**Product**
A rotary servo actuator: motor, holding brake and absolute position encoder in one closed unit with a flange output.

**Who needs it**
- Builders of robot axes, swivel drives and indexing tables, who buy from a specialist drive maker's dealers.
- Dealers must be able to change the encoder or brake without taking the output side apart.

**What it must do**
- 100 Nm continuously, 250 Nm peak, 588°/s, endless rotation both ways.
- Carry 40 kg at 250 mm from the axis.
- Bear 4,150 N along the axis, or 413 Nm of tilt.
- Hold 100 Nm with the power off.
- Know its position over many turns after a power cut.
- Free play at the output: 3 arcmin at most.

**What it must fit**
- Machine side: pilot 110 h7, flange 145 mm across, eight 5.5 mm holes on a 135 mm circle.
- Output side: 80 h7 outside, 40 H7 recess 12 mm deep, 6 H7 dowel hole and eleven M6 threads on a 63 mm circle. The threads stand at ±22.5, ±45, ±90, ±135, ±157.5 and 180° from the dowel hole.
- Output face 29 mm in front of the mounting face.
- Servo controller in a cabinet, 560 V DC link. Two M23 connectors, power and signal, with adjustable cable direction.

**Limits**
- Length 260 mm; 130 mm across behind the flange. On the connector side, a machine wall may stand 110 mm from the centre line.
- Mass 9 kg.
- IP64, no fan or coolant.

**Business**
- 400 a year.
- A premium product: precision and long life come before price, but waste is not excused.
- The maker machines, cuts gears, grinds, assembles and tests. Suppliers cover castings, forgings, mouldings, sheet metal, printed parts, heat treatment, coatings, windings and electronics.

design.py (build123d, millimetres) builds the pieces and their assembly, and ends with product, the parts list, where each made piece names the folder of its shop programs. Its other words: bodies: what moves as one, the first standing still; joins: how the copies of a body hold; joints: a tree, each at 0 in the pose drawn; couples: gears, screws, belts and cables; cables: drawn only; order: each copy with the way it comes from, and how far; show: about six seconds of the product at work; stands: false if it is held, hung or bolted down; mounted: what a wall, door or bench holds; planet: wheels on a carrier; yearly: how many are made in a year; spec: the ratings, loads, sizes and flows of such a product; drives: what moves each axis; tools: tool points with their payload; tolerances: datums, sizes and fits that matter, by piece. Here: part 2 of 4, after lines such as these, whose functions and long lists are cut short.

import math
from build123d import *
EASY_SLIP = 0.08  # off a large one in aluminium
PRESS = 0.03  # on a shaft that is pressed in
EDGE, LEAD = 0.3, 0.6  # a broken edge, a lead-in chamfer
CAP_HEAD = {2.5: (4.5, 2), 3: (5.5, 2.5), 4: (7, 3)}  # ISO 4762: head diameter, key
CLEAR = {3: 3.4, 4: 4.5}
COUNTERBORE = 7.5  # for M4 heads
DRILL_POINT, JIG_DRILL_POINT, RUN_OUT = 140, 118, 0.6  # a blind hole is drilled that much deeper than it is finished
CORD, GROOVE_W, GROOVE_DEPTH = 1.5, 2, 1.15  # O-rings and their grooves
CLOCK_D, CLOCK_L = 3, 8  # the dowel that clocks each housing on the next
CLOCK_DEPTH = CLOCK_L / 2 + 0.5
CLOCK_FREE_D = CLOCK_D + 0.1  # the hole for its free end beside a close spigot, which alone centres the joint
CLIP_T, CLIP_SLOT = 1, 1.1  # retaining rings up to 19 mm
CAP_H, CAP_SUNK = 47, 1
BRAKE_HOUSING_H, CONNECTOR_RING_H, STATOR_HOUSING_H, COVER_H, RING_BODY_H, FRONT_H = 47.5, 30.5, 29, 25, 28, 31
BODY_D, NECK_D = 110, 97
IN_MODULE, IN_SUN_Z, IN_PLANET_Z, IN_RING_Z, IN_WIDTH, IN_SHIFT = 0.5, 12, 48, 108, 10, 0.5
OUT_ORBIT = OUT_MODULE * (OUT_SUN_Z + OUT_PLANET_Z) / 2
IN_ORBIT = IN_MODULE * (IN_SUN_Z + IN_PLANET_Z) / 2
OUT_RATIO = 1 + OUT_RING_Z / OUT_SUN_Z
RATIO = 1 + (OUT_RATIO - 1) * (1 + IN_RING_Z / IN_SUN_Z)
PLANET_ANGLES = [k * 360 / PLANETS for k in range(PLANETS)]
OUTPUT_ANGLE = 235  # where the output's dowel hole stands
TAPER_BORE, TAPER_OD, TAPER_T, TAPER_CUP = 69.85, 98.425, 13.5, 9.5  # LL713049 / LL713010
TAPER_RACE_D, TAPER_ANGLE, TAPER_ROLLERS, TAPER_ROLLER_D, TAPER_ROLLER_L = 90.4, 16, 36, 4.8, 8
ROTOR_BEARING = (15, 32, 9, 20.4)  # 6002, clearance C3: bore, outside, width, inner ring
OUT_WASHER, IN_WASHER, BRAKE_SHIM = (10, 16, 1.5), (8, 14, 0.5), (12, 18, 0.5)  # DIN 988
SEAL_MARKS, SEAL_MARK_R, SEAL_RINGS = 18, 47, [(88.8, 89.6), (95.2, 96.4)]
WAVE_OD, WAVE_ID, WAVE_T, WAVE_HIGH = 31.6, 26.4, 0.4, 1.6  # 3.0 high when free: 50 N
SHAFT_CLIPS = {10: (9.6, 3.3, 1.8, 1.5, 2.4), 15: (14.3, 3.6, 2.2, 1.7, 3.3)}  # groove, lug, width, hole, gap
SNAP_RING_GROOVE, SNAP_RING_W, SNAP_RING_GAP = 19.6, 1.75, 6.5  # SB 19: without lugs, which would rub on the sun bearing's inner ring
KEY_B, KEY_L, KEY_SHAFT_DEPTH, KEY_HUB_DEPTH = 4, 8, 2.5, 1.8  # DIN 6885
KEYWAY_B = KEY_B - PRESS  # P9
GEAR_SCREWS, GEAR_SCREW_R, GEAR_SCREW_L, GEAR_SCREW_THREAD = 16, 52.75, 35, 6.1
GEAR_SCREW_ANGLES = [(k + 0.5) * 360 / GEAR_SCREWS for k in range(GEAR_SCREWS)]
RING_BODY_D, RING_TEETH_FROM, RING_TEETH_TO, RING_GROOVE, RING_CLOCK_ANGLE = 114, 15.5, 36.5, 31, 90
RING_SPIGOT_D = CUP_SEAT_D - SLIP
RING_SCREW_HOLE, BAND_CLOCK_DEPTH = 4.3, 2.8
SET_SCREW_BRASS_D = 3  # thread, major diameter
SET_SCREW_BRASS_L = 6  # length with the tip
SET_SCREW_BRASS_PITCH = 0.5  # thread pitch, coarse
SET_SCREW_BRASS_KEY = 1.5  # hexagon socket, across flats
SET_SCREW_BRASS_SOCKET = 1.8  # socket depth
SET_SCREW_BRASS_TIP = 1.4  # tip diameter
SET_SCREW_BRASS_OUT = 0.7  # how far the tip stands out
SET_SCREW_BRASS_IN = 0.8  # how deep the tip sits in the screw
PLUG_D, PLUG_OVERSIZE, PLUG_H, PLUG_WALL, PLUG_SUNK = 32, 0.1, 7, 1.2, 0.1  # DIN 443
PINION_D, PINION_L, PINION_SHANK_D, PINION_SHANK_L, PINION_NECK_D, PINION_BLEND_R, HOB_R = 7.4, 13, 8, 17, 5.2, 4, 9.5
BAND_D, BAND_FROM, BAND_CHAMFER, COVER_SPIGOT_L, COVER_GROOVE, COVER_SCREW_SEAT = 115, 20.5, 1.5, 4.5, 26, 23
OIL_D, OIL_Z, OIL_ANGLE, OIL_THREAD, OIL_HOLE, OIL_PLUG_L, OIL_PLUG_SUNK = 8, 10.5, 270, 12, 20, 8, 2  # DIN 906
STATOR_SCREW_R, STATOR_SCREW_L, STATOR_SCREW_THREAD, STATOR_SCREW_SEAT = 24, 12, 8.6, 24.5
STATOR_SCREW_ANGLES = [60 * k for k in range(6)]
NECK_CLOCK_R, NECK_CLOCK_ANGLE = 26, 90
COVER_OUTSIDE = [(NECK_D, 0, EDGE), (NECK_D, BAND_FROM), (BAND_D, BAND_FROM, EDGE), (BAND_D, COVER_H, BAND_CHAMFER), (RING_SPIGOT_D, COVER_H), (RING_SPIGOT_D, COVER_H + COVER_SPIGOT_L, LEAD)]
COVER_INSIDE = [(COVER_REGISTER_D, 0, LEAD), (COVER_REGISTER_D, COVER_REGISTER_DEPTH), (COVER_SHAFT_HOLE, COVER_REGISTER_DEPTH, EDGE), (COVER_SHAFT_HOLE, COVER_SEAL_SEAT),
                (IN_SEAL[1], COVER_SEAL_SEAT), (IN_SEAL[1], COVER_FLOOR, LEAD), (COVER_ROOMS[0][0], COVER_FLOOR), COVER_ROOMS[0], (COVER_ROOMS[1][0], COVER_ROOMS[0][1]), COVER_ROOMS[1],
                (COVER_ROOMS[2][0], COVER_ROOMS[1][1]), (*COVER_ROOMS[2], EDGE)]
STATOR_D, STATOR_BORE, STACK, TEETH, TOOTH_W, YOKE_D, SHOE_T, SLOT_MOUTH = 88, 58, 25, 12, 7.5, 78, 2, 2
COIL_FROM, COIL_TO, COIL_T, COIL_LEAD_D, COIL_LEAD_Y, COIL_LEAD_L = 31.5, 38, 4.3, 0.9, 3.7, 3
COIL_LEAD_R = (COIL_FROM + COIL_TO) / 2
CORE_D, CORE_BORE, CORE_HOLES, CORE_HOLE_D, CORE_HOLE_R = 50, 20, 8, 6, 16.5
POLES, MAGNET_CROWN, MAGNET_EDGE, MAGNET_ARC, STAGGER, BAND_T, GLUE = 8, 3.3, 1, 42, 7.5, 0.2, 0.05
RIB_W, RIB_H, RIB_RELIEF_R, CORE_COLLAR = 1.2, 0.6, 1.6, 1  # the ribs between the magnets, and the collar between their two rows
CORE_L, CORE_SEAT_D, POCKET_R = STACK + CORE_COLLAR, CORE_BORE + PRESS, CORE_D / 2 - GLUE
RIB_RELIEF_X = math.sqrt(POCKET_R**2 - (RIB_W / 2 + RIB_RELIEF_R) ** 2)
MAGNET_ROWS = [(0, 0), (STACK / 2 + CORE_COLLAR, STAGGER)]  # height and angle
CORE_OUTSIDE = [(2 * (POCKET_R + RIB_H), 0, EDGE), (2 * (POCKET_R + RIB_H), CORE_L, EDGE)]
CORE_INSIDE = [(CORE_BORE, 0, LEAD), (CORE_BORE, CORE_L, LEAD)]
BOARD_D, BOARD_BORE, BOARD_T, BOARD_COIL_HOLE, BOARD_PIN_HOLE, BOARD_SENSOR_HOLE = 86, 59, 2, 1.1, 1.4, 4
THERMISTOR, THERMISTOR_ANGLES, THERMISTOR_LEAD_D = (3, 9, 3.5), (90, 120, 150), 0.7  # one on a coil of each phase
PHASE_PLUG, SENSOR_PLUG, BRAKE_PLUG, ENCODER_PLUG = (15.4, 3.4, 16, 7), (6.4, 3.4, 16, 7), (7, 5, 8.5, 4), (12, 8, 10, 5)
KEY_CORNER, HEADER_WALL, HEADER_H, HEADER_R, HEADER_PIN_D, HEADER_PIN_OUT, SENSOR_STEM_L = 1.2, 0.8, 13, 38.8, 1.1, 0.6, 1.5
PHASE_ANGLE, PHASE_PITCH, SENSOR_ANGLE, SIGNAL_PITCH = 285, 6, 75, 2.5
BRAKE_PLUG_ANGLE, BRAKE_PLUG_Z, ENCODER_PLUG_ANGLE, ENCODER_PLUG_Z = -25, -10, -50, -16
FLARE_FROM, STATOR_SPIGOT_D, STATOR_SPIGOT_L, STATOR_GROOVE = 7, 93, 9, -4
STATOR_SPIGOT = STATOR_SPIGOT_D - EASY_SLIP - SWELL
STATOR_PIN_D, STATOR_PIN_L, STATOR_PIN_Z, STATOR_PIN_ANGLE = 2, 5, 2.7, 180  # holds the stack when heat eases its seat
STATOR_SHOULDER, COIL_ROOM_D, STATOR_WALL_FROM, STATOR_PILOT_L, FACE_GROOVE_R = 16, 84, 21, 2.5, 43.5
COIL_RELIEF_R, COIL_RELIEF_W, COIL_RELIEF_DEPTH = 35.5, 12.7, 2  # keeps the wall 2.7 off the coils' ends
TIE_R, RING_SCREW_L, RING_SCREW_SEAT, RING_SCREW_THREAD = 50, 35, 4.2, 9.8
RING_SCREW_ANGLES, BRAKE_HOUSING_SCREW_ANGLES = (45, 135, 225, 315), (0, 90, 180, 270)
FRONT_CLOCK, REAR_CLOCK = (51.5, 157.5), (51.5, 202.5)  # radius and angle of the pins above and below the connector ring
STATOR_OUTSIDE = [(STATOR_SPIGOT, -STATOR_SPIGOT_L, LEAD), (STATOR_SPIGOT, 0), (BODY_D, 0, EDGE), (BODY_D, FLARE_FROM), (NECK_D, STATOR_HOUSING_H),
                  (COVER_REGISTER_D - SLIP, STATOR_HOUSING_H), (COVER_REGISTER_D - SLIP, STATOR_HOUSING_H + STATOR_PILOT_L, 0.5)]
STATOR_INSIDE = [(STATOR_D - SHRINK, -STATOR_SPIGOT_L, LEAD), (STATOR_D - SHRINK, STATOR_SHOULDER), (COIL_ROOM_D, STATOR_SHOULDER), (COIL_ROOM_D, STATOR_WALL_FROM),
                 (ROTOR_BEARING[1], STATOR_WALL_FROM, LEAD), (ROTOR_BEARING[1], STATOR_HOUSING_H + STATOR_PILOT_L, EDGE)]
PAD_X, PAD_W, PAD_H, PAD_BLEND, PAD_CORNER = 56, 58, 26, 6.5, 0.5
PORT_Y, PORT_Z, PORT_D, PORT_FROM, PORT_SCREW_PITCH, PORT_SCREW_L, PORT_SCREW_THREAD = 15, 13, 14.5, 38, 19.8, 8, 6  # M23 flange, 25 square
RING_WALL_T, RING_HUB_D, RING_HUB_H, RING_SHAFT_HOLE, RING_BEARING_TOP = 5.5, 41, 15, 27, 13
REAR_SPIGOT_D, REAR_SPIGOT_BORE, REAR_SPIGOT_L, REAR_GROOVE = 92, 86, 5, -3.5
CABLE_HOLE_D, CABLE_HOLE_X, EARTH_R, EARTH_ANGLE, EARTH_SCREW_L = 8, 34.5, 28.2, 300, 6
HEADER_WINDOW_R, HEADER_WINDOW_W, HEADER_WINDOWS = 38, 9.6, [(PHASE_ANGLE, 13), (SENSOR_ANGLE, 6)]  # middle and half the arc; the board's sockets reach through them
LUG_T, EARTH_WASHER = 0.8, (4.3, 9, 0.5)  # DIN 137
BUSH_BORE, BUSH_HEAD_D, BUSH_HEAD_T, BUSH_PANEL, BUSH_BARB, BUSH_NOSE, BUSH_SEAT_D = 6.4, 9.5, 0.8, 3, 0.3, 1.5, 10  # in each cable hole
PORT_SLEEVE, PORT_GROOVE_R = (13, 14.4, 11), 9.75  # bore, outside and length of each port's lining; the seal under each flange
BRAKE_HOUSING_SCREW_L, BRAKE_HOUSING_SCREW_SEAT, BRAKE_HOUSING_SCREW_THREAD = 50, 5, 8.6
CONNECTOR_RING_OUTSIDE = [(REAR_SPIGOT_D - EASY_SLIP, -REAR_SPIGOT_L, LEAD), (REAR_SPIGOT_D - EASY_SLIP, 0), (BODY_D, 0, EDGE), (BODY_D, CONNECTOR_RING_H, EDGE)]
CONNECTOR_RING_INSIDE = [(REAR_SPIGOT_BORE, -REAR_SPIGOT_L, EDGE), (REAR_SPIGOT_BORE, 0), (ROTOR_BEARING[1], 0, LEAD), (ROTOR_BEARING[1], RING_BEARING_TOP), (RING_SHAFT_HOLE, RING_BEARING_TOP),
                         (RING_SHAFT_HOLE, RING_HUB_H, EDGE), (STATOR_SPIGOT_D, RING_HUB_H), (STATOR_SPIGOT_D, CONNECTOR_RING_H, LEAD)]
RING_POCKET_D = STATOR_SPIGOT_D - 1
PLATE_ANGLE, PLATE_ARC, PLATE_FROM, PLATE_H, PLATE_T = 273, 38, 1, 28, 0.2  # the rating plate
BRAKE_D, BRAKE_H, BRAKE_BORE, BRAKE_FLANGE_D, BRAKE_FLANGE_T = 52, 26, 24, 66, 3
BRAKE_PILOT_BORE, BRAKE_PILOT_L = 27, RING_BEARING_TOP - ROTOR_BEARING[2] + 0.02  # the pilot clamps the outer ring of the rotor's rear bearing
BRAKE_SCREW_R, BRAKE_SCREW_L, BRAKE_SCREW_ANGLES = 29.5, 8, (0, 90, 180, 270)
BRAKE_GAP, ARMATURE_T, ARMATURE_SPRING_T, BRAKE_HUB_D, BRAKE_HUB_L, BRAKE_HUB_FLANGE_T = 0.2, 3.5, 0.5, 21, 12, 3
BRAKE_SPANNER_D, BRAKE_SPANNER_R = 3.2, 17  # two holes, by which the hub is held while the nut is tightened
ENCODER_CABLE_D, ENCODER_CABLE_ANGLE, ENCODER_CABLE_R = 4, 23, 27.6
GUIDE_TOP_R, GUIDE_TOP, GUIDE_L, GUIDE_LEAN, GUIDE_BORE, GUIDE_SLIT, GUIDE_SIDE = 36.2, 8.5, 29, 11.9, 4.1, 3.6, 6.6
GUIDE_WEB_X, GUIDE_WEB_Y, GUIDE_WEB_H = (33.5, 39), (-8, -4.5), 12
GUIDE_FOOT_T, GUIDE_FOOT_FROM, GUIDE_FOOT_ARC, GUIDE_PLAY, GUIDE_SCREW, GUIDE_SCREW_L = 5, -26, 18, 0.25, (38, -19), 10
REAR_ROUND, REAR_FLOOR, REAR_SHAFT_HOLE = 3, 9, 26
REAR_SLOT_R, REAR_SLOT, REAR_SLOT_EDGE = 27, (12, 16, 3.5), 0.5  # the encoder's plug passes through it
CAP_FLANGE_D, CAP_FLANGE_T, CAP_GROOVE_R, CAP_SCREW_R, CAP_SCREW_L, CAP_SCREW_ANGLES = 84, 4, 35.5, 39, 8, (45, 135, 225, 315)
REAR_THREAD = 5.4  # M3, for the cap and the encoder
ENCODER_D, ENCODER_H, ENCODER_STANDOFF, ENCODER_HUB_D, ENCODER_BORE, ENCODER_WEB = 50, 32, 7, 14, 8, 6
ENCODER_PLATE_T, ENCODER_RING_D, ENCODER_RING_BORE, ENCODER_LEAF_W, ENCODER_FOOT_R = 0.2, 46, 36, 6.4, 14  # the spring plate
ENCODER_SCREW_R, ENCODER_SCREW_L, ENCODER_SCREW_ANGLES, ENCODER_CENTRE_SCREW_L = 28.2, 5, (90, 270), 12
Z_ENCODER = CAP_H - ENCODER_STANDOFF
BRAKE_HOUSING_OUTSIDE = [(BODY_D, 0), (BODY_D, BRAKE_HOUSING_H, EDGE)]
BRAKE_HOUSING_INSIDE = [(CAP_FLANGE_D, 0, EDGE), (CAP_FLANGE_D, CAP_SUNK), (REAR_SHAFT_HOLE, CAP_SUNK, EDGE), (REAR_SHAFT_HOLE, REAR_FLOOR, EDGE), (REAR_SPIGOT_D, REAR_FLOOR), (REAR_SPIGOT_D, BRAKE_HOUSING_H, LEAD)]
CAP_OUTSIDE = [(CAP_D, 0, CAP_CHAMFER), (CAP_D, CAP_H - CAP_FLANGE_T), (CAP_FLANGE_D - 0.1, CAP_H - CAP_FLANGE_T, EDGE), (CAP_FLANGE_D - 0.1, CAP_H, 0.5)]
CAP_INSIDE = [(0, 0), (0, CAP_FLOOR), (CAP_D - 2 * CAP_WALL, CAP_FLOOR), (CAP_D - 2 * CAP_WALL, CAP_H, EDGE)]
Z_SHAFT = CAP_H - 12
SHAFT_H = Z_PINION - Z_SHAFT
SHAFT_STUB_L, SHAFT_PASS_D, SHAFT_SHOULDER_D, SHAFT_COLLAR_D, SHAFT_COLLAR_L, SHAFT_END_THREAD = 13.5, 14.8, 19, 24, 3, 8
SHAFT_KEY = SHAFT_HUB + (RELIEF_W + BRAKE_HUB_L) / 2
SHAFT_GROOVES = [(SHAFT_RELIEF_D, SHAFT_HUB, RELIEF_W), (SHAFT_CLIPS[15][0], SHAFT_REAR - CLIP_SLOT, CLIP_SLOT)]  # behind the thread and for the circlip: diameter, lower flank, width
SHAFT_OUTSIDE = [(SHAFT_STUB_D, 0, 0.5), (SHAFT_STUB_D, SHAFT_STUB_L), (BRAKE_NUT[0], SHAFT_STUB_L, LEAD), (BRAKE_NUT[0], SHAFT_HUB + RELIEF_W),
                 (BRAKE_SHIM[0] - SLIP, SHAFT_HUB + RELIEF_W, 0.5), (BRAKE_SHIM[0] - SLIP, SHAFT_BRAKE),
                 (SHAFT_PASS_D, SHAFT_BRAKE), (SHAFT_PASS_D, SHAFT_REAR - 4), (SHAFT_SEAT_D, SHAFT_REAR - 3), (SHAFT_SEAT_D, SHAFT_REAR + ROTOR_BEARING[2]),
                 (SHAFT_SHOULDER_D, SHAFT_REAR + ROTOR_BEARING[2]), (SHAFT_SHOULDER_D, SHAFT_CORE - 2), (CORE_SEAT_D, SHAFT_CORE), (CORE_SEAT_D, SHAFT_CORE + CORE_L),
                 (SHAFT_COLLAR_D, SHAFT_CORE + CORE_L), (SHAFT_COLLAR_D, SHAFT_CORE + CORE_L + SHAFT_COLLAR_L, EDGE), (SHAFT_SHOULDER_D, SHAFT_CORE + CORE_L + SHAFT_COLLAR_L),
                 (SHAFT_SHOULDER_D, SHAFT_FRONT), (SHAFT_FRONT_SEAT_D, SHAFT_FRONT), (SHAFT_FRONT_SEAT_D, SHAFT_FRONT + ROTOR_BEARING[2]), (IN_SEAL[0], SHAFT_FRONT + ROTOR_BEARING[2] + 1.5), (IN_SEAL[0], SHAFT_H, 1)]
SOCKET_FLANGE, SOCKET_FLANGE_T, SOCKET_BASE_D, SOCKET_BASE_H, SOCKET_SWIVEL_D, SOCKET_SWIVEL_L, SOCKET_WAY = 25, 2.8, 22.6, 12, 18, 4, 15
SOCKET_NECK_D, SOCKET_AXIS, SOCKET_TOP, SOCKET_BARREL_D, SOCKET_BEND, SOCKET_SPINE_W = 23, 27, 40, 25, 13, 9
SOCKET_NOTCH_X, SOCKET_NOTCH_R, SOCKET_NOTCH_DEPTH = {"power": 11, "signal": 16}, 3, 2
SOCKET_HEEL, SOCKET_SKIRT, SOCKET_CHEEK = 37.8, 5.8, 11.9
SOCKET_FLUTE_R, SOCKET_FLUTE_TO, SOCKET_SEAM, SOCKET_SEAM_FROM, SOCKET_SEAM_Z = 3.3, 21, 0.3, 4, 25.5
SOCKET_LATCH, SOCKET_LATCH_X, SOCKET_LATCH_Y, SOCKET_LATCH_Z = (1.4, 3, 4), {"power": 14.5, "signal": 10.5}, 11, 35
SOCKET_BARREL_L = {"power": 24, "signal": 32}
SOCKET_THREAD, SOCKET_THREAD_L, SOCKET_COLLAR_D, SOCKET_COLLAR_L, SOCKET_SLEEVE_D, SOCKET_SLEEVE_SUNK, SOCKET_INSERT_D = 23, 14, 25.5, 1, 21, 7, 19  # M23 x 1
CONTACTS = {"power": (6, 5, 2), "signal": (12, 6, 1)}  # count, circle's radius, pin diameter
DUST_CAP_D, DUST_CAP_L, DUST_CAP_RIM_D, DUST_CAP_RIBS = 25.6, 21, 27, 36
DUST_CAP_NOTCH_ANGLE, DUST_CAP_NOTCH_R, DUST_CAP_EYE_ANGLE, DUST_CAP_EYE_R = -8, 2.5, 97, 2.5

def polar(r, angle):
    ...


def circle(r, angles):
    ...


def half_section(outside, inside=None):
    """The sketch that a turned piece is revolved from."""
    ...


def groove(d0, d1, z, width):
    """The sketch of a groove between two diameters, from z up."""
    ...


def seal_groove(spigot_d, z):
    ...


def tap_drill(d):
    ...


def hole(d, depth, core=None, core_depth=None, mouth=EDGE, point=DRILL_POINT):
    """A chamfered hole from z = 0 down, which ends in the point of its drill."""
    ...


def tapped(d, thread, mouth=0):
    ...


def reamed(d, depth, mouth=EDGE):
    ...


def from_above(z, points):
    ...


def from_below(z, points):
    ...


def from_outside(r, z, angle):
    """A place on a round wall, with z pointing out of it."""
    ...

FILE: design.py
def make_gear_cover():
    with BuildPart() as cover:
        revolve(half_section(COVER_OUTSIDE, COVER_INSIDE), Axis.Z)
        revolve(seal_groove(RING_SPIGOT_D, COVER_GROOVE), Axis.Z, mode=Mode.SUBTRACT)
        with Locations(*from_below(BAND_FROM, circle(GEAR_SCREW_R, GEAR_SCREW_ANGLES))):
            CounterBoreHole(RING_SCREW_HOLE / 2, COUNTERBORE / 2, COVER_SCREW_SEAT - BAND_FROM, COVER_H - BAND_FROM)
        with Locations(*from_below(0, circle(STATOR_SCREW_R, STATOR_SCREW_ANGLES))):
            add(tapped(4, STATOR_SCREW_THREAD), mode=Mode.SUBTRACT)
        with Locations(*from_below(0, [polar(NECK_CLOCK_R, NECK_CLOCK_ANGLE)])):
            add(reamed(CLOCK_FREE_D, CLOCK_DEPTH), mode=Mode.SUBTRACT)
        with Locations((*polar(GEAR_SCREW_R, RING_CLOCK_ANGLE), COVER_H)):
            add(reamed(CLOCK_FREE_D, BAND_CLOCK_DEPTH, 0), mode=Mode.SUBTRACT)
        with Locations(from_outside(NECK_D / 2, OIL_Z, OIL_ANGLE)):
            add(hole(OIL_D, OIL_THREAD, tap_drill(OIL_D), OIL_HOLE, 0, JIG_DRILL_POINT), mode=Mode.SUBTRACT)
    return cover.part


# ================================================================ motor
def make_stator_housing():
    with BuildPart() as housing:
        revolve(half_section(STATOR_OUTSIDE, STATOR_INSIDE), Axis.Z)
        revolve(seal_groove(STATOR_SPIGOT, STATOR_GROOVE), Axis.Z, mode=Mode.SUBTRACT)
        revolve(groove(2 * FACE_GROOVE_R - GROOVE_W, 2 * FACE_GROOVE_R + GROOVE_W, STATOR_HOUSING_H - GROOVE_DEPTH, GROOVE_DEPTH), Axis.Z, mode=Mode.SUBTRACT)
        revolve(groove(2 * COIL_RELIEF_R - COIL_RELIEF_W, 2 * COIL_RELIEF_R + COIL_RELIEF_W, STATOR_WALL_FROM, COIL_RELIEF_DEPTH), Axis.Z, mode=Mode.SUBTRACT)
        with Locations(*from_below(STATOR_WALL_FROM, circle(STATOR_SCREW_R, STATOR_SCREW_ANGLES))):
            CounterBoreHole(CLEAR[4] / 2, COUNTERBORE / 2, STATOR_SCREW_SEAT - STATOR_WALL_FROM, STATOR_HOUSING_H - STATOR_WALL_FROM)
        with Locations(*from_below(0, circle(TIE_R, RING_SCREW_ANGLES))):
            add(tapped(4, RING_SCREW_THREAD), mode=Mode.SUBTRACT)
        with Locations(*from_below(0, [polar(*FRONT_CLOCK)]), *from_above(STATOR_HOUSING_H, [polar(NECK_CLOCK_R, NECK_CLOCK_ANGLE)])):
            add(reamed(CLOCK_D, CLOCK_DEPTH), mode=Mode.SUBTRACT)
        with Locations(from_outside(STATOR_SPIGOT / 2, STATOR_SHOULDER - STACK + STATOR_PIN_Z, STATOR_PIN_ANGLE)):
            Hole(STATOR_PIN_D / 2, STATOR_PIN_L)
    return housing.part


PORTS = [(-PORT_Y, PORT_Z), (PORT_Y, PORT_Z)]
PORT_SCREWS = [(y + i * PORT_SCREW_PITCH / 2, z + j * PORT_SCREW_PITCH / 2) for y, z in PORTS for i in (-1, 1) for j in (-1, 1)]
CABLE_HOLES = [(CABLE_HOLE_X, -PORT_Y), (CABLE_HOLE_X, PORT_Y)]
GUIDE_HOLE = polar(GUIDE_SCREW[0], GUIDE_SCREW[1] + ENCODER_CABLE_ANGLE)


def make_connector_ring():
    with BuildPart() as ring:
        with BuildSketch() as pad:
            Circle(BODY_D / 2)
            Rectangle(PAD_X, PAD_W, align=(Align.MIN, Align.CENTER))
            fillet([v for v in pad.vertices() if 0 < v.X < PAD_X - 1 and abs(abs(v.Y) - PAD_W / 2) < 0.01], PAD_BLEND)
            fillet(pad.vertices().group_by(Axis.X)[-1], PAD_CORNER)
            Circle(TIE_R, mode=Mode.SUBTRACT)
        extrude(amount=PAD_H)
        chamfer([edge for face in ring.faces().filter_by(Axis.Z) for edge in face.outer_wire().edges()], EDGE)
        revolve(half_section(CONNECTOR_RING_OUTSIDE, CONNECTOR_RING_INSIDE), Axis.Z)
        revolve(groove(RING_HUB_D, RING_POCKET_D, RING_WALL_T, RING_HUB_H - RING_WALL_T), Axis.Z, mode=Mode.SUBTRACT)  # room for the leads
        revolve(seal_groove(REAR_SPIGOT_D - EASY_SLIP, REAR_GROOVE), Axis.Z, mode=Mode.SUBTRACT)
        with BuildSketch():
            for middle, half in HEADER_WINDOWS:
                SlotArc(Edge.make_three_point_arc(*circle(HEADER_WINDOW_R, (middle - half, middle, middle + half))), HEADER_WINDOW_W)
        extrude(amount=RING_WALL_T, dir=(0, 0, 1), mode=Mode.SUBTRACT)
        with Locations(*from_below(0, circle(TIE_R, RING_SCREW_ANGLES))):
            CounterBoreHole(CLEAR[4] / 2, COUNTERBORE / 2, RING_SCREW_SEAT, CONNECTOR_RING_H)
        with Locations(*from_below(0, circle(TIE_R, BRAKE_HOUSING_SCREW_ANGLES))):
            add(tapped(4, BRAKE_HOUSING_SCREW_THREAD), mode=Mode.SUBTRACT)
        with Locations(*from_below(0, [polar(*REAR_CLOCK)]), *from_above(CONNECTOR_RING_H, [polar(*FRONT_CLOCK)])):
            add(reamed(CLOCK_D, CLOCK_DEPTH), mode=Mode.SUBTRACT)
        for d, points in ((3, [*circle(BRAKE_SCREW_R, BRAKE_SCREW_ANGLES), GUIDE_HOLE]), (4, [polar(EARTH_R, EARTH_ANGLE)])):
            with Locations(*from_below(0, points)):
                Hole(d / 2, RING_WALL_T)
        with Locations(*from_above(RING_WALL_T, CABLE_HOLES)):
            CounterBoreHole(CABLE_HOLE_D / 2, BUSH_SEAT_D / 2, RING_WALL_T - BUSH_PANEL, RING_WALL_T)
        with Locations(Plane.YZ.offset(PAD_X)):
            with Locations(*PORTS):
                Hole(PORT_D / 2, PAD_X - PORT_FROM)
            with Locations(*PORT_SCREWS):
                add(tapped(2.5, PORT_SCREW_THREAD), mode=Mode.SUBTRACT)
    return ring.part


def make_brake_housing():
    with BuildPart() as housing:
        revolve(half_section(BRAKE_HOUSING_OUTSIDE, BRAKE_HOUSING_INSIDE), Axis.Z)
        fillet(housing.edges().filter_by(GeomType.CIRCLE).group_by(Axis.Z)[0].sort_by(SortBy.RADIUS)[-1], REAR_ROUND)
        with Locations(*from_below(0, circle(TIE_R, BRAKE_HOUSING_SCREW_ANGLES))):
            CounterBoreHole(CLEAR[4] / 2, COUNTERBORE / 2, BRAKE_HOUSING_SCREW_SEAT, BRAKE_HOUSING_H)
        with Locations(*from_below(CAP_SUNK, circle(CAP_SCREW_R, CAP_SCREW_ANGLES) + circle(ENCODER_SCREW_R, ENCODER_SCREW_ANGLES))):
            add(tapped(3, REAR_THREAD), mode=Mode.SUBTRACT)
        with BuildSketch():
            with PolarLocations(REAR_SLOT_R, 1, ENCODER_CABLE_ANGLE):
                RectangleRounded(*REAR_SLOT)
        extrude(amount=REAR_FLOOR, mode=Mode.SUBTRACT)
        rims = housing.edges(Select.LAST).group_by(Axis.Z)
        chamfer(rims[0] + rims[-1], REAR_SLOT_EDGE)
        with Locations((*polar(*REAR_CLOCK), BRAKE_HOUSING_H)):
            add(reamed(CLOCK_D, CLOCK_DEPTH), mode=Mode.SUBTRACT)
    return housing.part


GUIDE_CHANNEL = Plane(Location((GUIDE_TOP_R, 0, -GUIDE_TOP), (0, GUIDE_LEAN, 0)))


def make_cable_guide():
    """Its foot lies under z = 0, between the brake's flange and the ring's spigot. The cable snaps in from the side away from the armature."""
    with BuildPart() as guide:
        foot = groove(BRAKE_FLANGE_D + 2 * GUIDE_PLAY, REAR_SPIGOT_BORE - 2 * GUIDE_PLAY, -GUIDE_FOOT_T, GUIDE_FOOT_T)
        revolve(foot.rotate(Axis.Z, GUIDE_FOOT_FROM), Axis.Z, GUIDE_FOOT_ARC)
        with BuildSketch():
            Polygon(*[(GUIDE_WEB_X[i], GUIDE_WEB_Y[j]) for i, j in ((0, 0), (1, 0), (1, 1), (0, 1))], align=None)
        extrude(amount=-GUIDE_WEB_H)
        with BuildSketch(GUIDE_CHANNEL):
            with Locations((0, GUIDE_SIDE / 2)):
                RectangleRounded(GUIDE_SIDE, GUIDE_SIDE / 2 - GUIDE_WEB_Y[0], LEAD, align=(Align.CENTER, Align.MAX))
            Circle(GUIDE_BORE / 2, mode=Mode.SUBTRACT)
            Rectangle(GUIDE_SIDE, GUIDE_SLIT, align=(Align.MIN, Align.CENTER), mode=Mode.SUBTRACT)
            fillet([v for v in vertices().group_by(Axis.X)[-1] if abs(v.Y) < GUIDE_BORE / 2], LEAD)
        extrude(amount=-GUIDE_L)
        with Locations(polar(*GUIDE_SCREW)):
            Hole(CLEAR[3] / 2, GUIDE_FOOT_T)
    return guide.part

def make_encoder_cap():
    with BuildPart() as cap:
        revolve(half_section(CAP_OUTSIDE, CAP_INSIDE), Axis.Z)
        revolve(groove(2 * CAP_GROOVE_R - GROOVE_W, 2 * CAP_GROOVE_R + GROOVE_W, CAP_H - GROOVE_DEPTH, GROOVE_DEPTH), Axis.Z, mode=Mode.SUBTRACT)
        with Locations(*from_above(CAP_H, circle(CAP_SCREW_R, CAP_SCREW_ANGLES))):
            Hole(CLEAR[3] / 2, CAP_FLANGE_T)
    return cap.part


def make_motor_shaft():
    with BuildPart() as shaft:
        revolve(half_section(SHAFT_OUTSIDE), Axis.Z)
        for d, z, width in SHAFT_GROOVES:
            revolve(groove(d, SHAFT_SHOULDER_D, z, width), Axis.Z, mode=Mode.SUBTRACT)
        with Locations((0, 0, SHAFT_H)):
            CounterSinkHole(PINION_SHANK_D / 2, PINION_SHANK_D / 2 + EDGE, PINION_SHANK_L, 90)
        with Locations(*from_below(0, [(0, 0)])):
            add(tapped(4, SHAFT_END_THREAD, EDGE), mode=Mode.SUBTRACT)
        with BuildSketch(Plane.YZ.offset(BRAKE_SHIM[0] / 2 - KEY_SHAFT_DEPTH)):
            with Locations((0, SHAFT_KEY)):
                SlotOverall(KEY_L, KEYWAY_B, rotation=90)
        extrude(amount=KEY_B, mode=Mode.SUBTRACT)
    return shaft.part


def make_rotor_core():
    with BuildPart() as core:
        revolve(half_section(CORE_OUTSIDE, CORE_INSIDE), Axis.Z)
        for z, angle in MAGNET_ROWS:  # a pocket for each magnet, relieved in its corners
            with BuildSketch(Plane.XY.offset(z)):
                Circle(POCKET_R + RIB_H + RIB_RELIEF_R + 1)
                Circle(POCKET_R, mode=Mode.SUBTRACT)
                with PolarLocations(RIB_RELIEF_X, POLES, angle + 180 / POLES):
                    Rectangle(4 * RIB_H, RIB_W, mode=Mode.SUBTRACT)
                    with GridLocations(0, RIB_W + 2 * RIB_RELIEF_R, 1, 2):
                        Circle(RIB_RELIEF_R)
            extrude(amount=STACK / 2, mode=Mode.SUBTRACT)
        with PolarLocations(CORE_HOLE_R, CORE_HOLES):  # they lower the inertia, and take the balancing putty
            Hole(CORE_HOLE_D / 2)
    return core.part


COIL_PADS = [[(Rot(0, 0, k * 360 / TEETH) * Pos(COIL_LEAD_R, side * COIL_LEAD_Y)).position for side in (-1, 1)] for k in range(TEETH)]
PHASE_PINS = [-PHASE_PITCH, 0, PHASE_PITCH]
PHASE_PADS = [(Rot(0, 0, PHASE_ANGLE) * Pos(HEADER_R, y)).position for y in PHASE_PINS]


def make_connection_board():
    with BuildPart() as board:
        with BuildSketch():
            Circle(BOARD_D / 2)
            Circle(BOARD_BORE / 2, mode=Mode.SUBTRACT)
            for d, points in ((BOARD_COIL_HOLE, [p for pair in COIL_PADS for p in pair]), (BOARD_PIN_HOLE, PHASE_PADS), (BOARD_SENSOR_HOLE, [polar(HEADER_R, SENSOR_ANGLE)])):
                with Locations(*points):
                    Circle(d / 2, mode=Mode.SUBTRACT)
        extrude(amount=BOARD_T)
    return board.part


# ================================================================ bought units
UP = (Align.CENTER, Align.CENTER, Align.MIN)
DOWN = (Align.CENTER, Align.CENTER, Align.MAX)


def make_stator_stack():
    with BuildPart() as stack:
        with BuildSketch():
            Circle(STATOR_BORE / 2 + SHOE_T)
            with PolarLocations(STATOR_BORE / 2, TEETH, 180 / TEETH):
                Rectangle(4 * SHOE_T, SLOT_MOUTH, mode=Mode.SUBTRACT)
            with PolarLocations(COIL_LEAD_R, TEETH):
                Rectangle((YOKE_D - STATOR_BORE) / 2, TOOTH_W)
            Circle(STATOR_BORE / 2, mode=Mode.SUBTRACT)
        extrude(amount=STACK)
        revolve(half_section([(STATOR_D, 0, 0.5), (STATOR_D, STACK, 0.5)], [(YOKE_D, 0), (YOKE_D, STACK)]), Axis.Z)
        with Locations(from_outside(STATOR_SPIGOT / 2, STATOR_PIN_Z, STATOR_PIN_ANGLE)):  # drilled through the housing's hole once it is shrunk in
            Hole(STATOR_PIN_D / 2, STATOR_PIN_L + 0.7)
    return stack.part


def make_coil():
    with BuildPart() as coil:
        with BuildSketch(Plane.YZ.offset(COIL_FROM)):
            with Locations((0, STACK / 2)):
                RectangleRounded(TOOTH_W + 2 * COIL_T, STACK + 2 * COIL_T, COIL_T - 1)
                Rectangle(TOOTH_W, STACK, mode=Mode.SUBTRACT)
        extrude(amount=COIL_TO - COIL_FROM)
        with Locations((COIL_LEAD_R, -COIL_LEAD_Y, -COIL_T), (COIL_LEAD_R, COIL_LEAD_Y, -COIL_T)):
            Cylinder(COIL_LEAD_D / 2, COIL_LEAD_L, align=DOWN)
    return coil.part


def make_magnet():
    r = CORE_D / 2
    with BuildPart() as magnet:
        with BuildSketch():
            with BuildLine():
                seat = ThreePointArc(polar(r, -MAGNET_ARC / 2), (r, 0), polar(r, MAGNET_ARC / 2))
                crown = ThreePointArc(polar(r + MAGNET_EDGE, -MAGNET_ARC / 2), (r + MAGNET_CROWN, 0), polar(r + MAGNET_EDGE, MAGNET_ARC / 2))
                Line(seat @ 0, crown @ 0)
                Line(seat @ 1, crown @ 1)
            make_face()
        extrude(amount=STACK / 2)
    return magnet.part


def make_washer(bore, outside, thickness):
    with BuildPart() as washer:
        Cylinder(outside / 2, thickness, align=UP)
        Hole(bore / 2)
    return washer.part


def make_shim(bore, outside, thickness):
    with BuildPart() as shim:
        add(make_washer(bore + 0.06, outside, thickness))
        chamfer(shim.edges().filter_by(GeomType.CIRCLE), thickness / 8)
    return shim.part


def make_thermistor():
    """In its insulating sleeve; it lies on x = 0."""
    with BuildPart() as bead:
        Box(*THERMISTOR, align=(Align.MIN, Align.CENTER, Align.CENTER))
        fillet(bead.edges().filter_by(Axis.Y), 0.6)
    return bead.part


def make_plug(size, grip=PRESS):
    """The mouth of its socket lies on z = 0. One corner is cut off, which keys it; the contacts are not drawn"""
    width, thickness, length, sunk = size
    with BuildPart() as plug:
        with BuildSketch(Plane.XY.offset(-sunk)):
            Rectangle(width + grip, thickness + grip)
            chamfer(vertices().group_by(Axis.X)[-1].sort_by(Axis.Y)[-1], KEY_CORNER)
        extrude(amount=length)
        chamfer(plug.faces().sort_by(Axis.Z)[0].edges(), EDGE)
    return plug.part


def make_header(plug, pins=()):
    """It stands on the board at z = 0, with solder pins, or with a stem through which insulated leads come."""
    with BuildPart() as header:
        Box(plug[0] + 2 * HEADER_WALL, plug[1] + 2 * HEADER_WALL, HEADER_H, align=UP)
        chamfer(header.faces().sort_by(Axis.Z)[-1].edges(), EDGE)
        with Locations((0, 0, HEADER_H)):
            add(make_plug(plug, 0), mode=Mode.SUBTRACT)
        if pins:
            with Locations(*[(x, 0) for x in pins]):
                Cylinder(HEADER_PIN_D / 2, BOARD_T + HEADER_PIN_OUT, align=DOWN)
        else:
            Cylinder(BOARD_SENSOR_HOLE / 2 - GLUE, SENSOR_STEM_L, align=DOWN)
    return header.part


def make_taper_cup():
    with BuildPart() as cup:
        wide = TAPER_RACE_D + 2 * TAPER_CUP * math.tan(math.radians(TAPER_ANGLE))
        revolve(half_section([(TAPER_OD, 0, 0.8), (TAPER_OD, TAPER_CUP, EDGE)], [(TAPER_RACE_D, 0), (wide, TAPER_CUP)]), Axis.Z)
    return cup.part


def make_taper_cone():
    """The inner ring with its rollers and cage; the cup's back lies on z = 0."""
    slope, middle = math.tan(math.radians(TAPER_ANGLE)), TAPER_CUP / 2 + 0.6
    apex = -(TAPER_RACE_D / 2 - 0.02) / slope
    half = math.atan(TAPER_ROLLER_D / 2 * math.cos(math.radians(TAPER_ANGLE)) / (middle - apex))
    lean = math.radians(TAPER_ANGLE) - half
    along = (middle - apex) / math.cos(lean)
    low, high = middle - TAPER_ROLLER_L / 2 + 0.5, middle + TAPER_ROLLER_L / 2 + 0.3

    def race(z, off=0.0):
        return 2 * ((z - apex) * math.tan(lean - half) + 0.05 + off), z

    with BuildPart() as cone:
        revolve(half_section([(race(low, 0.6)[0], 0), race(low, 0.6), race(low), race(high), race(high, 1.8), (race(high, 1.8)[0], TAPER_T)], [(TAPER_BORE, 0, EDGE), (TAPER_BORE, TAPER_T, 0.8)]), Axis.Z)
        revolve(half_section([race(0.4, 3.4), race(high + 0.4, 3.4)], [race(0.4, 2.8), race(high + 0.4, 2.8)]), Axis.Z)
        with Locations(*[Rot(0, 0, 360 * (k + 0.5) / TAPER_ROLLERS) * Pos(0, 0, apex) * Rot(0, math.degrees(lean), 0) * Pos(0, 0, along) for k in range(TAPER_ROLLERS)]):
            Cone((along - TAPER_ROLLER_L / 2) * math.tan(half), (along + TAPER_ROLLER_L / 2) * math.tan(half), TAPER_ROLLER_L)
    return cone.part


def make_needle_cage(pin, bore, length, count):
    middle, needle = (pin + bore) / 4, (bore - pin) / 2
    with BuildPart() as cage:
        Cylinder(middle + 0.3 * needle, length)
        Hole(middle - 0.2 * needle)
        with PolarLocations(middle, count):
            Cylinder(needle / 2, length - 2)
    return cage.part


def make_bearing_inner(bore, outside, width, split):
    with BuildPart() as ring:
        revolve(half_section([(split, 0), (split, width)], [(bore, 0, EDGE), (bore, width, EDGE)]), Axis.Z)
        with Locations((0, 0, width / 2)):
            Torus((bore + outside) / 4, (outside - bore) / 7 + 0.03, mode=Mode.SUBTRACT)  # the raceway
    return ring.part


def make_bearing_outer(bore, outside, width, split):
    """With the ring of balls and the seals, which lie a little below its faces."""
    lip = outside - (split - bore)
    with BuildPart() as ring:
        revolve(half_section([(outside, 0, EDGE), (outside, width, EDGE)], [(lip, 0), (lip, EDGE), (split + 0.1, EDGE), (split + 0.1, width - EDGE), (lip, width - EDGE), (lip, width)]), Axis.Z)
        with Locations((0, 0, width / 2)):
            Torus((bore + outside) / 4, (outside - bore) / 7)
    return ring.part


def make_lip_seal(shaft, outside, width, marks=0):
    """The air side lies on z = 0."""
    r, h = shaft / 2, (outside - shaft) / 2
    case = [(0.95, 0), (1, 0.06), (1, 0.9), (0.93, 1), (0.78, 1), (0.75, 0.95), (0.75, 0.28)]
    lip = [(0.3, 0.28), (0.25, 0.42), (0.3, 0.56), (0.3, 0.76), (0.36, 0.8), (0.36, 0.88), (0.3, 0.95), (0.23, 0.95), (0, 0.72), (0.16, 0.28), (0, 0.14), (0, 0.08), (0.12, 0.08), (0.14, 0)]
    with BuildPart() as seal:
        with BuildSketch(Plane.XZ):
            Polygon(*[(r + a * h, b * width) for a, b in case], *[(r + a * width, b * width) for a, b in lip], align=None)
            with Locations((r + 0.34 * width, 0.66 * width)):
                Circle(0.07 * width)  # the garter spring
        revolve(axis=Axis.Z)
        if marks:  # moulded into its face: two rings and the dents of the case's supports
            for ring in SEAL_RINGS:
                revolve(groove(*ring, 0, EDGE), Axis.Z, mode=Mode.SUBTRACT)
            with PolarLocations(SEAL_MARK_R, marks):
                Box(1.6, 1.6, 1.2, mode=Mode.SUBTRACT)
    return seal.part


def make_o_ring(bore):
    with BuildPart() as ring:
        Torus((bore + CORD) / 2, CORD / 2)
    return ring.part


def make_cup_plug():
    inner = PLUG_D - 2 * PLUG_WALL
    with BuildPart() as plug:
        Cylinder((PLUG_D + PLUG_OVERSIZE) / 2, PLUG_H, align=UP)
        fillet(plug.edges().sort_by(Axis.Z)[0], 2 * PLUG_WALL)
        with BuildPart(mode=Mode.SUBTRACT) as hollow:
            with Locations((0, 0, PLUG_WALL)):
                Cylinder(inner / 2, PLUG_H, align=UP)
            fillet(hollow.edges().sort_by(Axis.Z)[0], PLUG_WALL)
    return plug.part


def make_cap_screw(d, length):
    head, key = CAP_HEAD[d]
    with BuildPart() as screw:
        revolve(half_section([(d, -length, 0.12 * d), (d, 0), (head, 0), (head, d, 0.1 * d)]), Axis.Z)
        with BuildSketch(Plane.XY.offset(d)):
            RegularPolygon(key / 2, 6, major_radius=False)
        extrude(amount=-0.55 * d, mode=Mode.SUBTRACT)
    return screw.part


def make_screw_plug(d, length, key):
    with BuildPart() as screw:
        revolve(half_section([(d, -length, 0.12 * d), (d, 0, 0.06 * d)]), Axis.Z)
        with BuildSketch():
            RegularPolygon(key / 2, 6, major_radius=False)
        extrude(amount=-0.45 * length, mode=Mode.SUBTRACT)
    return screw.part


def make_set_screw_brass_screw():
    up = (Align.CENTER, Align.CENTER, Align.MIN)
    with BuildPart() as screw:
        with Locations((0, 0, SET_SCREW_BRASS_OUT)):
            Cylinder(SET_SCREW_BRASS_D / 2, SET_SCREW_BRASS_L - SET_SCREW_BRASS_OUT, align=up)
        chamfer(screw.edges().filter_by(GeomType.CIRCLE), 0.6 * SET_SCREW_BRASS_PITCH)
        with Locations((0, 0, SET_SCREW_BRASS_OUT)):
            Cylinder(SET_SCREW_BRASS_TIP / 2, SET_SCREW_BRASS_IN, align=up, mode=Mode.SUBTRACT)
        with BuildSketch(Plane.XY.offset(SET_SCREW_BRASS_L)):
            RegularPolygon(SET_SCREW_BRASS_KEY / 2, 6, major_radius=False)
        extrude(amount=-SET_SCREW_BRASS_SOCKET, mode=Mode.SUBTRACT)
    return screw.part


def make_set_screw_brass_tip():
    with BuildPart() as tip:
        Cylinder(SET_SCREW_BRASS_TIP / 2, SET_SCREW_BRASS_OUT + SET_SCREW_BRASS_IN, align=(Align.CENTER, Align.CENTER, Align.MIN))
        chamfer(tip.edges().sort_by(Axis.Z)[0], 0.08 * SET_SCREW_BRASS_TIP)
    return tip.part


def make_dowel(d, length):
    with BuildPart() as pin:
        revolve(half_section([(d, 0, 0.08 * d), (d, length, 0.08 * d)]), Axis.Z)
    return pin.part


def make_nut(d, flats, height):
    with BuildPart() as nut:
        with BuildSketch():
            RegularPolygon(flats / 2, 6, major_radius=False)
        extrude(amount=height)
        revolve(half_section([(1.2 * flats, 0, 0.1 * flats), (1.2 * flats, height, 0.1 * flats)], [(d, 0), (d, height)]), Axis.Z, mode=Mode.INTERSECT)
    return nut.part


def make_spring_pin(d, length):
    with BuildPart() as pin:
        revolve(half_section([(d + PRESS, 0, 0.1 * d), (d + PRESS, length, 0.1 * d)], [(0.6 * d, 0), (0.6 * d, length)]), Axis.Z)
        Box(d, 0.1 * d, length, align=(Align.MIN, Align.CENTER, Align.MIN), mode=Mode.SUBTRACT)
    return pin.part


def make_key():
    with BuildPart() as key:
        with BuildSketch():
            SlotOverall(KEY_L, KEY_B)
        extrude(amount=KEY_B)
        chamfer(key.faces().sort_by(Axis.Z)[0].edges() + key.faces().sort_by(Axis.Z)[-1].edges(), 0.2)
    return key.part


def make_shaft_clip(size):
    seat, lug, width, eye, gap = SHAFT_CLIPS[size]
    inner, across = seat / 2, gap / 2 + eye
    with BuildPart() as ring:
        with BuildSketch():
            with Locations((0, 0.2 * width)):
                Circle(inner + 0.8 * width)
            with Locations((-across, -0.6 * inner), (across, -0.6 * inner)):
                Rectangle(2 * eye, inner + lug, align=(Align.CENTER, Align.MAX))
            Circle(inner + lug, mode=Mode.INTERSECT)
            Circle(inner, mode=Mode.SUBTRACT)
            Rectangle(gap, inner + 2 * lug, align=(Align.CENTER, Align.MAX), mode=Mode.SUBTRACT)
            with Locations(*[(side * across, -math.sqrt((inner + lug - eye) ** 2 - across**2)) for side in (-1, 1)]):
                Circle(eye / 2, mode=Mode.SUBTRACT)
        extrude(amount=CLIP_T)
    return ring.part


def make_snap_ring():
    with BuildPart() as ring:
        with BuildSketch():
            Circle(SNAP_RING_GROOVE / 2)
            Circle(SNAP_RING_GROOVE / 2 - SNAP_RING_W, mode=Mode.SUBTRACT)
            Rectangle(SNAP_RING_GAP, SNAP_RING_GROOVE, align=(Align.CENTER, Align.MAX), mode=Mode.SUBTRACT)
        extrude(amount=CLIP_T)
    return ring.part


def make_wave_washer():
    wave = (WAVE_HIGH - WAVE_T) / 2
    rims = [Edge.make_spline([(*polar(d / 2, a), wave + wave * math.cos(math.radians(3 * a))) for a in range(0, 360, 10)], periodic=True) for d in (WAVE_ID, WAVE_OD)]
    with BuildPart() as washer:
        extrude(Face.make_surface_from_curves(*rims), amount=WAVE_T, dir=(0, 0, 1))
    return washer.part


BRAKE_SOCKET = from_outside(BRAKE_D / 2, BRAKE_PLUG_Z, BRAKE_PLUG_ANGLE) * Rot(0, 0, 90)
ENCODER_SOCKET = from_outside(ENCODER_D / 2, ENCODER_PLUG_Z, ENCODER_PLUG_ANGLE) * Rot(0, 0, 90)


def make_brake_body():
    """The mounting face lies on z = 0; the coil and the magnet are potted between the two poles."""
    with BuildPart() as body:
        revolve(half_section([(BRAKE_D, -BRAKE_H, EDGE), (BRAKE_D, -BRAKE_FLANGE_T), (BRAKE_FLANGE_D, -BRAKE_FLANGE_T, EDGE), (BRAKE_FLANGE_D, 0), (ROTOR_BEARING[1] - 0.05, 0), (ROTOR_BEARING[1] - 0.05, BRAKE_PILOT_L, EDGE)],
                             [(BRAKE_BORE, -BRAKE_H), (BRAKE_BORE, 0), (BRAKE_PILOT_BORE, 0), (BRAKE_PILOT_BORE, BRAKE_PILOT_L)]), Axis.Z)
        revolve(groove(BRAKE_BORE + 8, BRAKE_D - 6, -BRAKE_H, 1), Axis.Z, mode=Mode.SUBTRACT)
        with Locations(*from_above(0, circle(BRAKE_SCREW_R, BRAKE_SCREW_ANGLES))):
            Hole(CLEAR[3] / 2, BRAKE_FLANGE_T)
        with Locations(BRAKE_SOCKET):
            add(make_plug(BRAKE_PLUG, 0), mode=Mode.SUBTRACT)
    return body.part


def make_brake_armature():
    """Keyed hub, flat spring and armature plate, drawn released."""
    top = BRAKE_HUB_L + BRAKE_SHIM[2] - BRAKE_GAP
    spring = top - ARMATURE_T - ARMATURE_SPRING_T
    with BuildPart() as armature:
        revolve(half_section([(BRAKE_HUB_D, 0, EDGE), (BRAKE_HUB_D, spring - BRAKE_HUB_FLANGE_T), (BRAKE_D - 6, spring - BRAKE_HUB_FLANGE_T), (BRAKE_D - 6, spring), (BRAKE_HUB_D, spring), (BRAKE_HUB_D, BRAKE_HUB_L)],
                             [(BRAKE_SHIM[0], 0, EDGE), (BRAKE_SHIM[0], BRAKE_HUB_L, EDGE)]), Axis.Z)
        with PolarLocations(BRAKE_SPANNER_R, 2, 90):
            Hole(BRAKE_SPANNER_D / 2)
        revolve(groove(BRAKE_BORE + 6, BRAKE_D - 10, spring, ARMATURE_SPRING_T), Axis.Z)
        revolve(groove(BRAKE_BORE, BRAKE_D, top - ARMATURE_T, ARMATURE_T), Axis.Z)
        Box(BRAKE_SHIM[0] / 2 + KEY_HUB_DEPTH, KEY_B, BRAKE_HUB_L, align=(Align.MIN, Align.CENTER, Align.MIN), mode=Mode.SUBTRACT)
    return armature.part


def make_encoder_body():
    with BuildPart() as body:
        revolve(half_section([(ENCODER_D, -ENCODER_H, 1), (ENCODER_D, 0, 0.5)], [(ENCODER_HUB_D + 0.1, -ENCODER_H), (ENCODER_HUB_D + 0.1, 0)]), Axis.Z)
        with Locations(ENCODER_SOCKET):
            add(make_plug(ENCODER_PLUG, 0), mode=Mode.SUBTRACT)
    return body.part


def make_encoder_plate():
    """A thin ring with two leaves down to the encoder, at z = 0, and two up to the housing, crosswise: it holds the turn and gives 0.5 mm every other way."""
    t, middle = ENCODER_PLATE_T, (ENCODER_STANDOFF - ENCODER_PLATE_T) / 2
    pairs = [(0, (ENCODER_RING_BORE + t) / 2, ENCODER_FOOT_R, 0), (ENCODER_SCREW_ANGLES[0], ENCODER_RING_D / 2 - 2 * t, ENCODER_SCREW_R, ENCODER_STANDOFF - t)]
    with BuildPart() as plate:
        revolve(groove(ENCODER_RING_BORE, ENCODER_RING_D, middle, t), Axis.Z)
        for angle, leaf, foot, z in pairs:
            with PolarLocations(0, 2, angle):
                with Locations((leaf, 0, (middle + z + t) / 2)):
                    Box(t, ENCODER_LEAF_W, abs(z - middle) + t)
                with Locations(((leaf + foot) / 2, 0, z)):
                    Box(abs(foot - leaf), ENCODER_LEAF_W, t, align=UP)
                with Locations((foot, 0, z)):
                    Cylinder(ENCODER_LEAF_W / 2, t, align=UP)
        with Locations(*circle(ENCODER_SCREW_R, ENCODER_SCREW_ANGLES)):
            Hole(CLEAR[3] / 2)
    return plate.part


def make_encoder_hub():
    """The end of the motor shaft bears on z = 0."""
    low, high = Z_ENCODER - ENCODER_H - Z_SHAFT, CAP_H - Z_SHAFT
    with BuildPart() as hub:
        revolve(half_section([(ENCODER_HUB_D, low), (ENCODER_HUB_D, high)],
                             [(ENCODER_HUB_D - 4, low), (ENCODER_HUB_D - 4, -ENCODER_WEB), (CLEAR[4], -ENCODER_WEB), (CLEAR[4], 0), (ENCODER_BORE, 0), (ENCODER_BORE, high, 0.5)]), Axis.Z)
    return hub.part


def make_socket_base():
    """The flange lies on z = 0."""
    with BuildPart() as base:
        with BuildSketch():
            RectangleRounded(SOCKET_FLANGE, SOCKET_FLANGE, 2.5)
            with GridLocations(PORT_SCREW_PITCH, PORT_SCREW_PITCH, 2, 2):
                Circle(2.7 / 2, mode=Mode.SUBTRACT)
        extrude(amount=SOCKET_FLANGE_T)
        revolve(half_section([(SOCKET_BASE_D, 0), (SOCKET_BASE_D, SOCKET_BASE_H, EDGE), (SOCKET_SWIVEL_D, SOCKET_BASE_H), (SOCKET_SWIVEL_D, SOCKET_BASE_H + SOCKET_SWIVEL_L, EDGE)]), Axis.Z)
        Hole(SOCKET_WAY / 2)
        with Locations((0, 0, SOCKET_FLANGE_T)):
            with GridLocations(PORT_SCREW_PITCH, PORT_SCREW_PITCH, 2, 2):  # flutes for the screws' heads
                Cylinder(SOCKET_FLUTE_R, SOCKET_BASE_H, align=UP, mode=Mode.SUBTRACT)
        revolve(groove(2 * PORT_GROOVE_R - GROOVE_W, 2 * PORT_GROOVE_R + GROOVE_W, 0, GROOVE_DEPTH), Axis.Z, mode=Mode.SUBTRACT)
    return base.part


def make_socket_elbow(kind):
    """It swivels on the base; its barrel points along +x."""
    length, barrel = SOCKET_BARREL_L[kind], Plane.YZ.shift_origin((0, 0, SOCKET_AXIS))
    with BuildPart() as elbow:
        with BuildSketch(Plane.XY.offset(SOCKET_BASE_H)):
            Circle(SOCKET_NECK_D / 2)
        extrude(amount=SOCKET_TOP - SOCKET_BASE_H)
        if kind == "power":  # the base's flutes run on up its neck
            with GridLocations(PORT_SCREW_PITCH, PORT_SCREW_PITCH, 2, 2):
                Cylinder(SOCKET_FLUTE_R, SOCKET_FLUTE_TO, align=UP, mode=Mode.SUBTRACT)
        else:  # its neck is square on the barrel's side
            with BuildSketch(Plane.XY.offset(SOCKET_SKIRT)):
                Rectangle(SOCKET_CHEEK, 2 * SOCKET_CHEEK, align=(Align.MIN, Align.CENTER))
                fillet(vertices().group_by(Axis.X)[-1], 3)
            extrude(amount=SOCKET_TOP - SOCKET_SKIRT)
            Cylinder(SOCKET_BASE_D / 2 + 0.05, SOCKET_BASE_H, align=UP, mode=Mode.SUBTRACT)
        with BuildSketch(barrel) as roof:
            top, eaves = SOCKET_TOP - SOCKET_AXIS, SOCKET_BARREL_D / 2
            Polygon((eaves, -SOCKET_AXIS), (eaves, top - 8), (SOCKET_SPINE_W / 2, top), (-SOCKET_SPINE_W / 2, top), (-eaves, top - 8), (-eaves, -SOCKET_AXIS), align=None)
        extrude(amount=length, both=True, mode=Mode.INTERSECT)
        with BuildSketch(barrel):
            add(roof.sketch_local)
            Rectangle(SOCKET_BARREL_D - 5, top, align=(Align.CENTER, Align.MIN), mode=Mode.INTERSECT)  # the spine
            Circle(SOCKET_BARREL_D / 2)
        extrude(amount=length)
        with BuildSketch(Plane.XZ):  # the roof falls toward the back
            Polygon((-SOCKET_NECK_D / 2, SOCKET_HEEL), (length - 4, SOCKET_TOP + 0.1), (-SOCKET_NECK_D / 2, SOCKET_TOP + 0.1), align=None)
        extrude(amount=SOCKET_BARREL_D, both=True, mode=Mode.SUBTRACT)
        with Locations(*[(SOCKET_NOTCH_X[kind], side * (SOCKET_BARREL_D / 2 - SOCKET_NOTCH_DEPTH + SOCKET_NOTCH_R), SOCKET_AXIS) for side in (-1, 1)]):
            Cylinder(SOCKET_NOTCH_R, SOCKET_BARREL_D, mode=Mode.SUBTRACT)  # for a driver, above the flange's screws
        with Locations(*[(SOCKET_SEAM_FROM, side * SOCKET_BARREL_D / 2, SOCKET_SEAM_Z) for side in (-1, 1)]):  # the seam of its cover
            Box(length, 2 * (SOCKET_SEAM + 0.1), SOCKET_SEAM, align=(Align.MIN, Align.CENTER, Align.CENTER), mode=Mode.SUBTRACT)
        with Locations(*[(SOCKET_LATCH_X[kind], side * SOCKET_LATCH_Y, SOCKET_LATCH_Z) for side in (-1, 1)]):  # where the cover is latched
            Box(*SOCKET_LATCH, mode=Mode.SUBTRACT)
        with BuildLine() as way:
            Line((0, 0, SOCKET_BASE_H), (0, 0, SOCKET_AXIS - SOCKET_BEND))
            TangentArc((0, 0, SOCKET_AXIS - SOCKET_BEND), (SOCKET_BEND, 0, SOCKET_AXIS), tangent=(0, 0, 1))
            Line((SOCKET_BEND, 0, SOCKET_AXIS), (length, 0, SOCKET_AXIS))
        with BuildSketch(Plane.XY.offset(SOCKET_BASE_H)):
            Circle(SOCKET_WAY / 2)
        sweep(path=way.line, mode=Mode.SUBTRACT)
        with Locations((0, 0, SOCKET_BASE_H)):
            Cylinder(SOCKET_SWIVEL_D / 2, SOCKET_SWIVEL_L, align=UP, mode=Mode.SUBTRACT)
        with Locations(barrel.offset(length)):
            Cylinder(SOCKET_SLEEVE_D / 2, SOCKET_SLEEVE_SUNK, align=DOWN, mode=Mode.SUBTRACT)
    return elbow.part


def make_socket_sleeve():
    """The threaded end; the elbow's mouth lies on z = 0."""
    top = SOCKET_COLLAR_L + SOCKET_THREAD_L
    with BuildPart() as sleeve:
        revolve(half_section([(SOCKET_SLEEVE_D, -SOCKET_SLEEVE_SUNK), (SOCKET_SLEEVE_D, 0), (SOCKET_COLLAR_D, 0), (SOCKET_COLLAR_D, SOCKET_COLLAR_L, EDGE), (SOCKET_THREAD, SOCKET_COLLAR_L), (SOCKET_THREAD, top, 0.7)],
                             [(SOCKET_INSERT_D, -SOCKET_SLEEVE_SUNK), (SOCKET_INSERT_D, top, EDGE)]), Axis.Z)
        with Locations((SOCKET_INSERT_D / 2, 0, top - 1)):
            Box(2, 2, 8, align=DOWN)  # the key
    return sleeve.part


def make_socket_insert(kind):
    count, radius, pin = CONTACTS[kind]
    with BuildPart() as insert:
        with Locations((0, 0, -SOCKET_SLEEVE_SUNK)):
            Cylinder(SOCKET_INSERT_D / 2, SOCKET_SLEEVE_SUNK + 4, align=UP)
        with PolarLocations(radius, count):
            Cylinder(pin / 2, SOCKET_THREAD_L - 1, align=UP)
    return insert.part


def make_dust_cap():
    with BuildPart() as cap:
        revolve(half_section([(DUST_CAP_D, 0, 0.4), (DUST_CAP_D, DUST_CAP_L - 1.5), (DUST_CAP_RIM_D, DUST_CAP_L - 1.5), (DUST_CAP_RIM_D, DUST_CAP_L, 0.4)],
                             [(SOCKET_THREAD, 0), (SOCKET_THREAD, DUST_CAP_L - 2), (0, DUST_CAP_L - 2), (0, DUST_CAP_L)]), Axis.Z)
        with Locations((0, 0, DUST_CAP_L - 1.5)):
            with PolarLocations(DUST_CAP_D / 2 - 0.1, DUST_CAP_RIBS):
                Cone(0.3, 0.7, 4.5, align=DOWN)
            with PolarLocations(DUST_CAP_RIM_D / 2 - 3, 2, 12):
                Cylinder(3.7, 1.5, align=UP)  # lobes to grip
            with PolarLocations(DUST_CAP_D / 2 + DUST_CAP_NOTCH_R + 0.1, 2, DUST_CAP_NOTCH_ANGLE):
                Cylinder(DUST_CAP_NOTCH_R, 1.5, align=UP, mode=Mode.SUBTRACT)
            with PolarLocations(DUST_CAP_RIM_D / 2 - 2, 1, DUST_CAP_EYE_ANGLE):
                Cylinder(DUST_CAP_EYE_R, 1.5, align=UP)
        with Locations((*polar(DUST_CAP_RIM_D / 2 - 0.5, DUST_CAP_EYE_ANGLE), DUST_CAP_L)):  # the gate's dimple
            Sphere(0.7, mode=Mode.SUBTRACT)
        for d in (10, 18):
            revolve(groove(d, d + 1.2, DUST_CAP_L - 0.3, 0.3), Axis.Z, mode=Mode.SUBTRACT)
    return cap.part


def make_earth_lug():
    with BuildPart() as lug:
        with BuildSketch():
            Circle(4)
            Rectangle(7, 2.8, align=(Align.MIN, Align.CENTER))
            Circle(4.3 / 2, mode=Mode.SUBTRACT)
        extrude(amount=LUG_T)
        with BuildSketch(Plane.YZ.offset(6.2)):
            with Locations((0, 1.7)):
                Circle(1.7)
                Circle(1, mode=Mode.SUBTRACT)
        extrude(amount=5)
    return lug.part


def make_cable_bush():
    """Its head lies on z = 0."""
    shank, barb, catch = CABLE_HOLE_D - 0.1, CABLE_HOLE_D + 2 * BUSH_BARB, -BUSH_PANEL - 0.2
    tip = catch - BUSH_NOSE
    with BuildPart() as bush:
        revolve(half_section([(shank - 0.5, tip), (barb, catch - 0.2), (barb, catch), (shank, catch), (shank, 0), (BUSH_HEAD_D, 0), (BUSH_HEAD_D, BUSH_HEAD_T, EDGE)],
                             [(BUSH_BORE, tip), (BUSH_BORE, BUSH_HEAD_T, 0.5)]), Axis.Z)
        with PolarLocations(BUSH_BORE / 2, 4):  # slits between its four fingers
            Box(4, 1.2, -tip, align=DOWN, mode=Mode.SUBTRACT)
    return bush.part


def make_rating_plate():
    with BuildPart() as plate:
        revolve(groove(BODY_D, BODY_D + 2 * PLATE_T, 0, PLATE_H), Axis.Z, PLATE_ARC)
    return plate.part


# ================================================================ places
def at(z, angle=0):
    return Location((0, 0, z), (0, 0, angle))


def upside_down(z):
    return Location((0, 0, z), (180, 0, 0))


IN_CARRIER_ANGLE = OUT_RATIO * OUTPUT_ANGLE
PINION_ANGLE = RATIO * OUTPUT_ANGLE + 180 / IN_SUN_Z

OUT_PINS = circle(OUT_ORBIT, [OUTPUT_ANGLE + a for a in PLANET_ANGLES])
IN_PINS = circle(IN_ORBIT, [IN_CARRIER_ANGLE + a for a in PLANET_ANGLES])
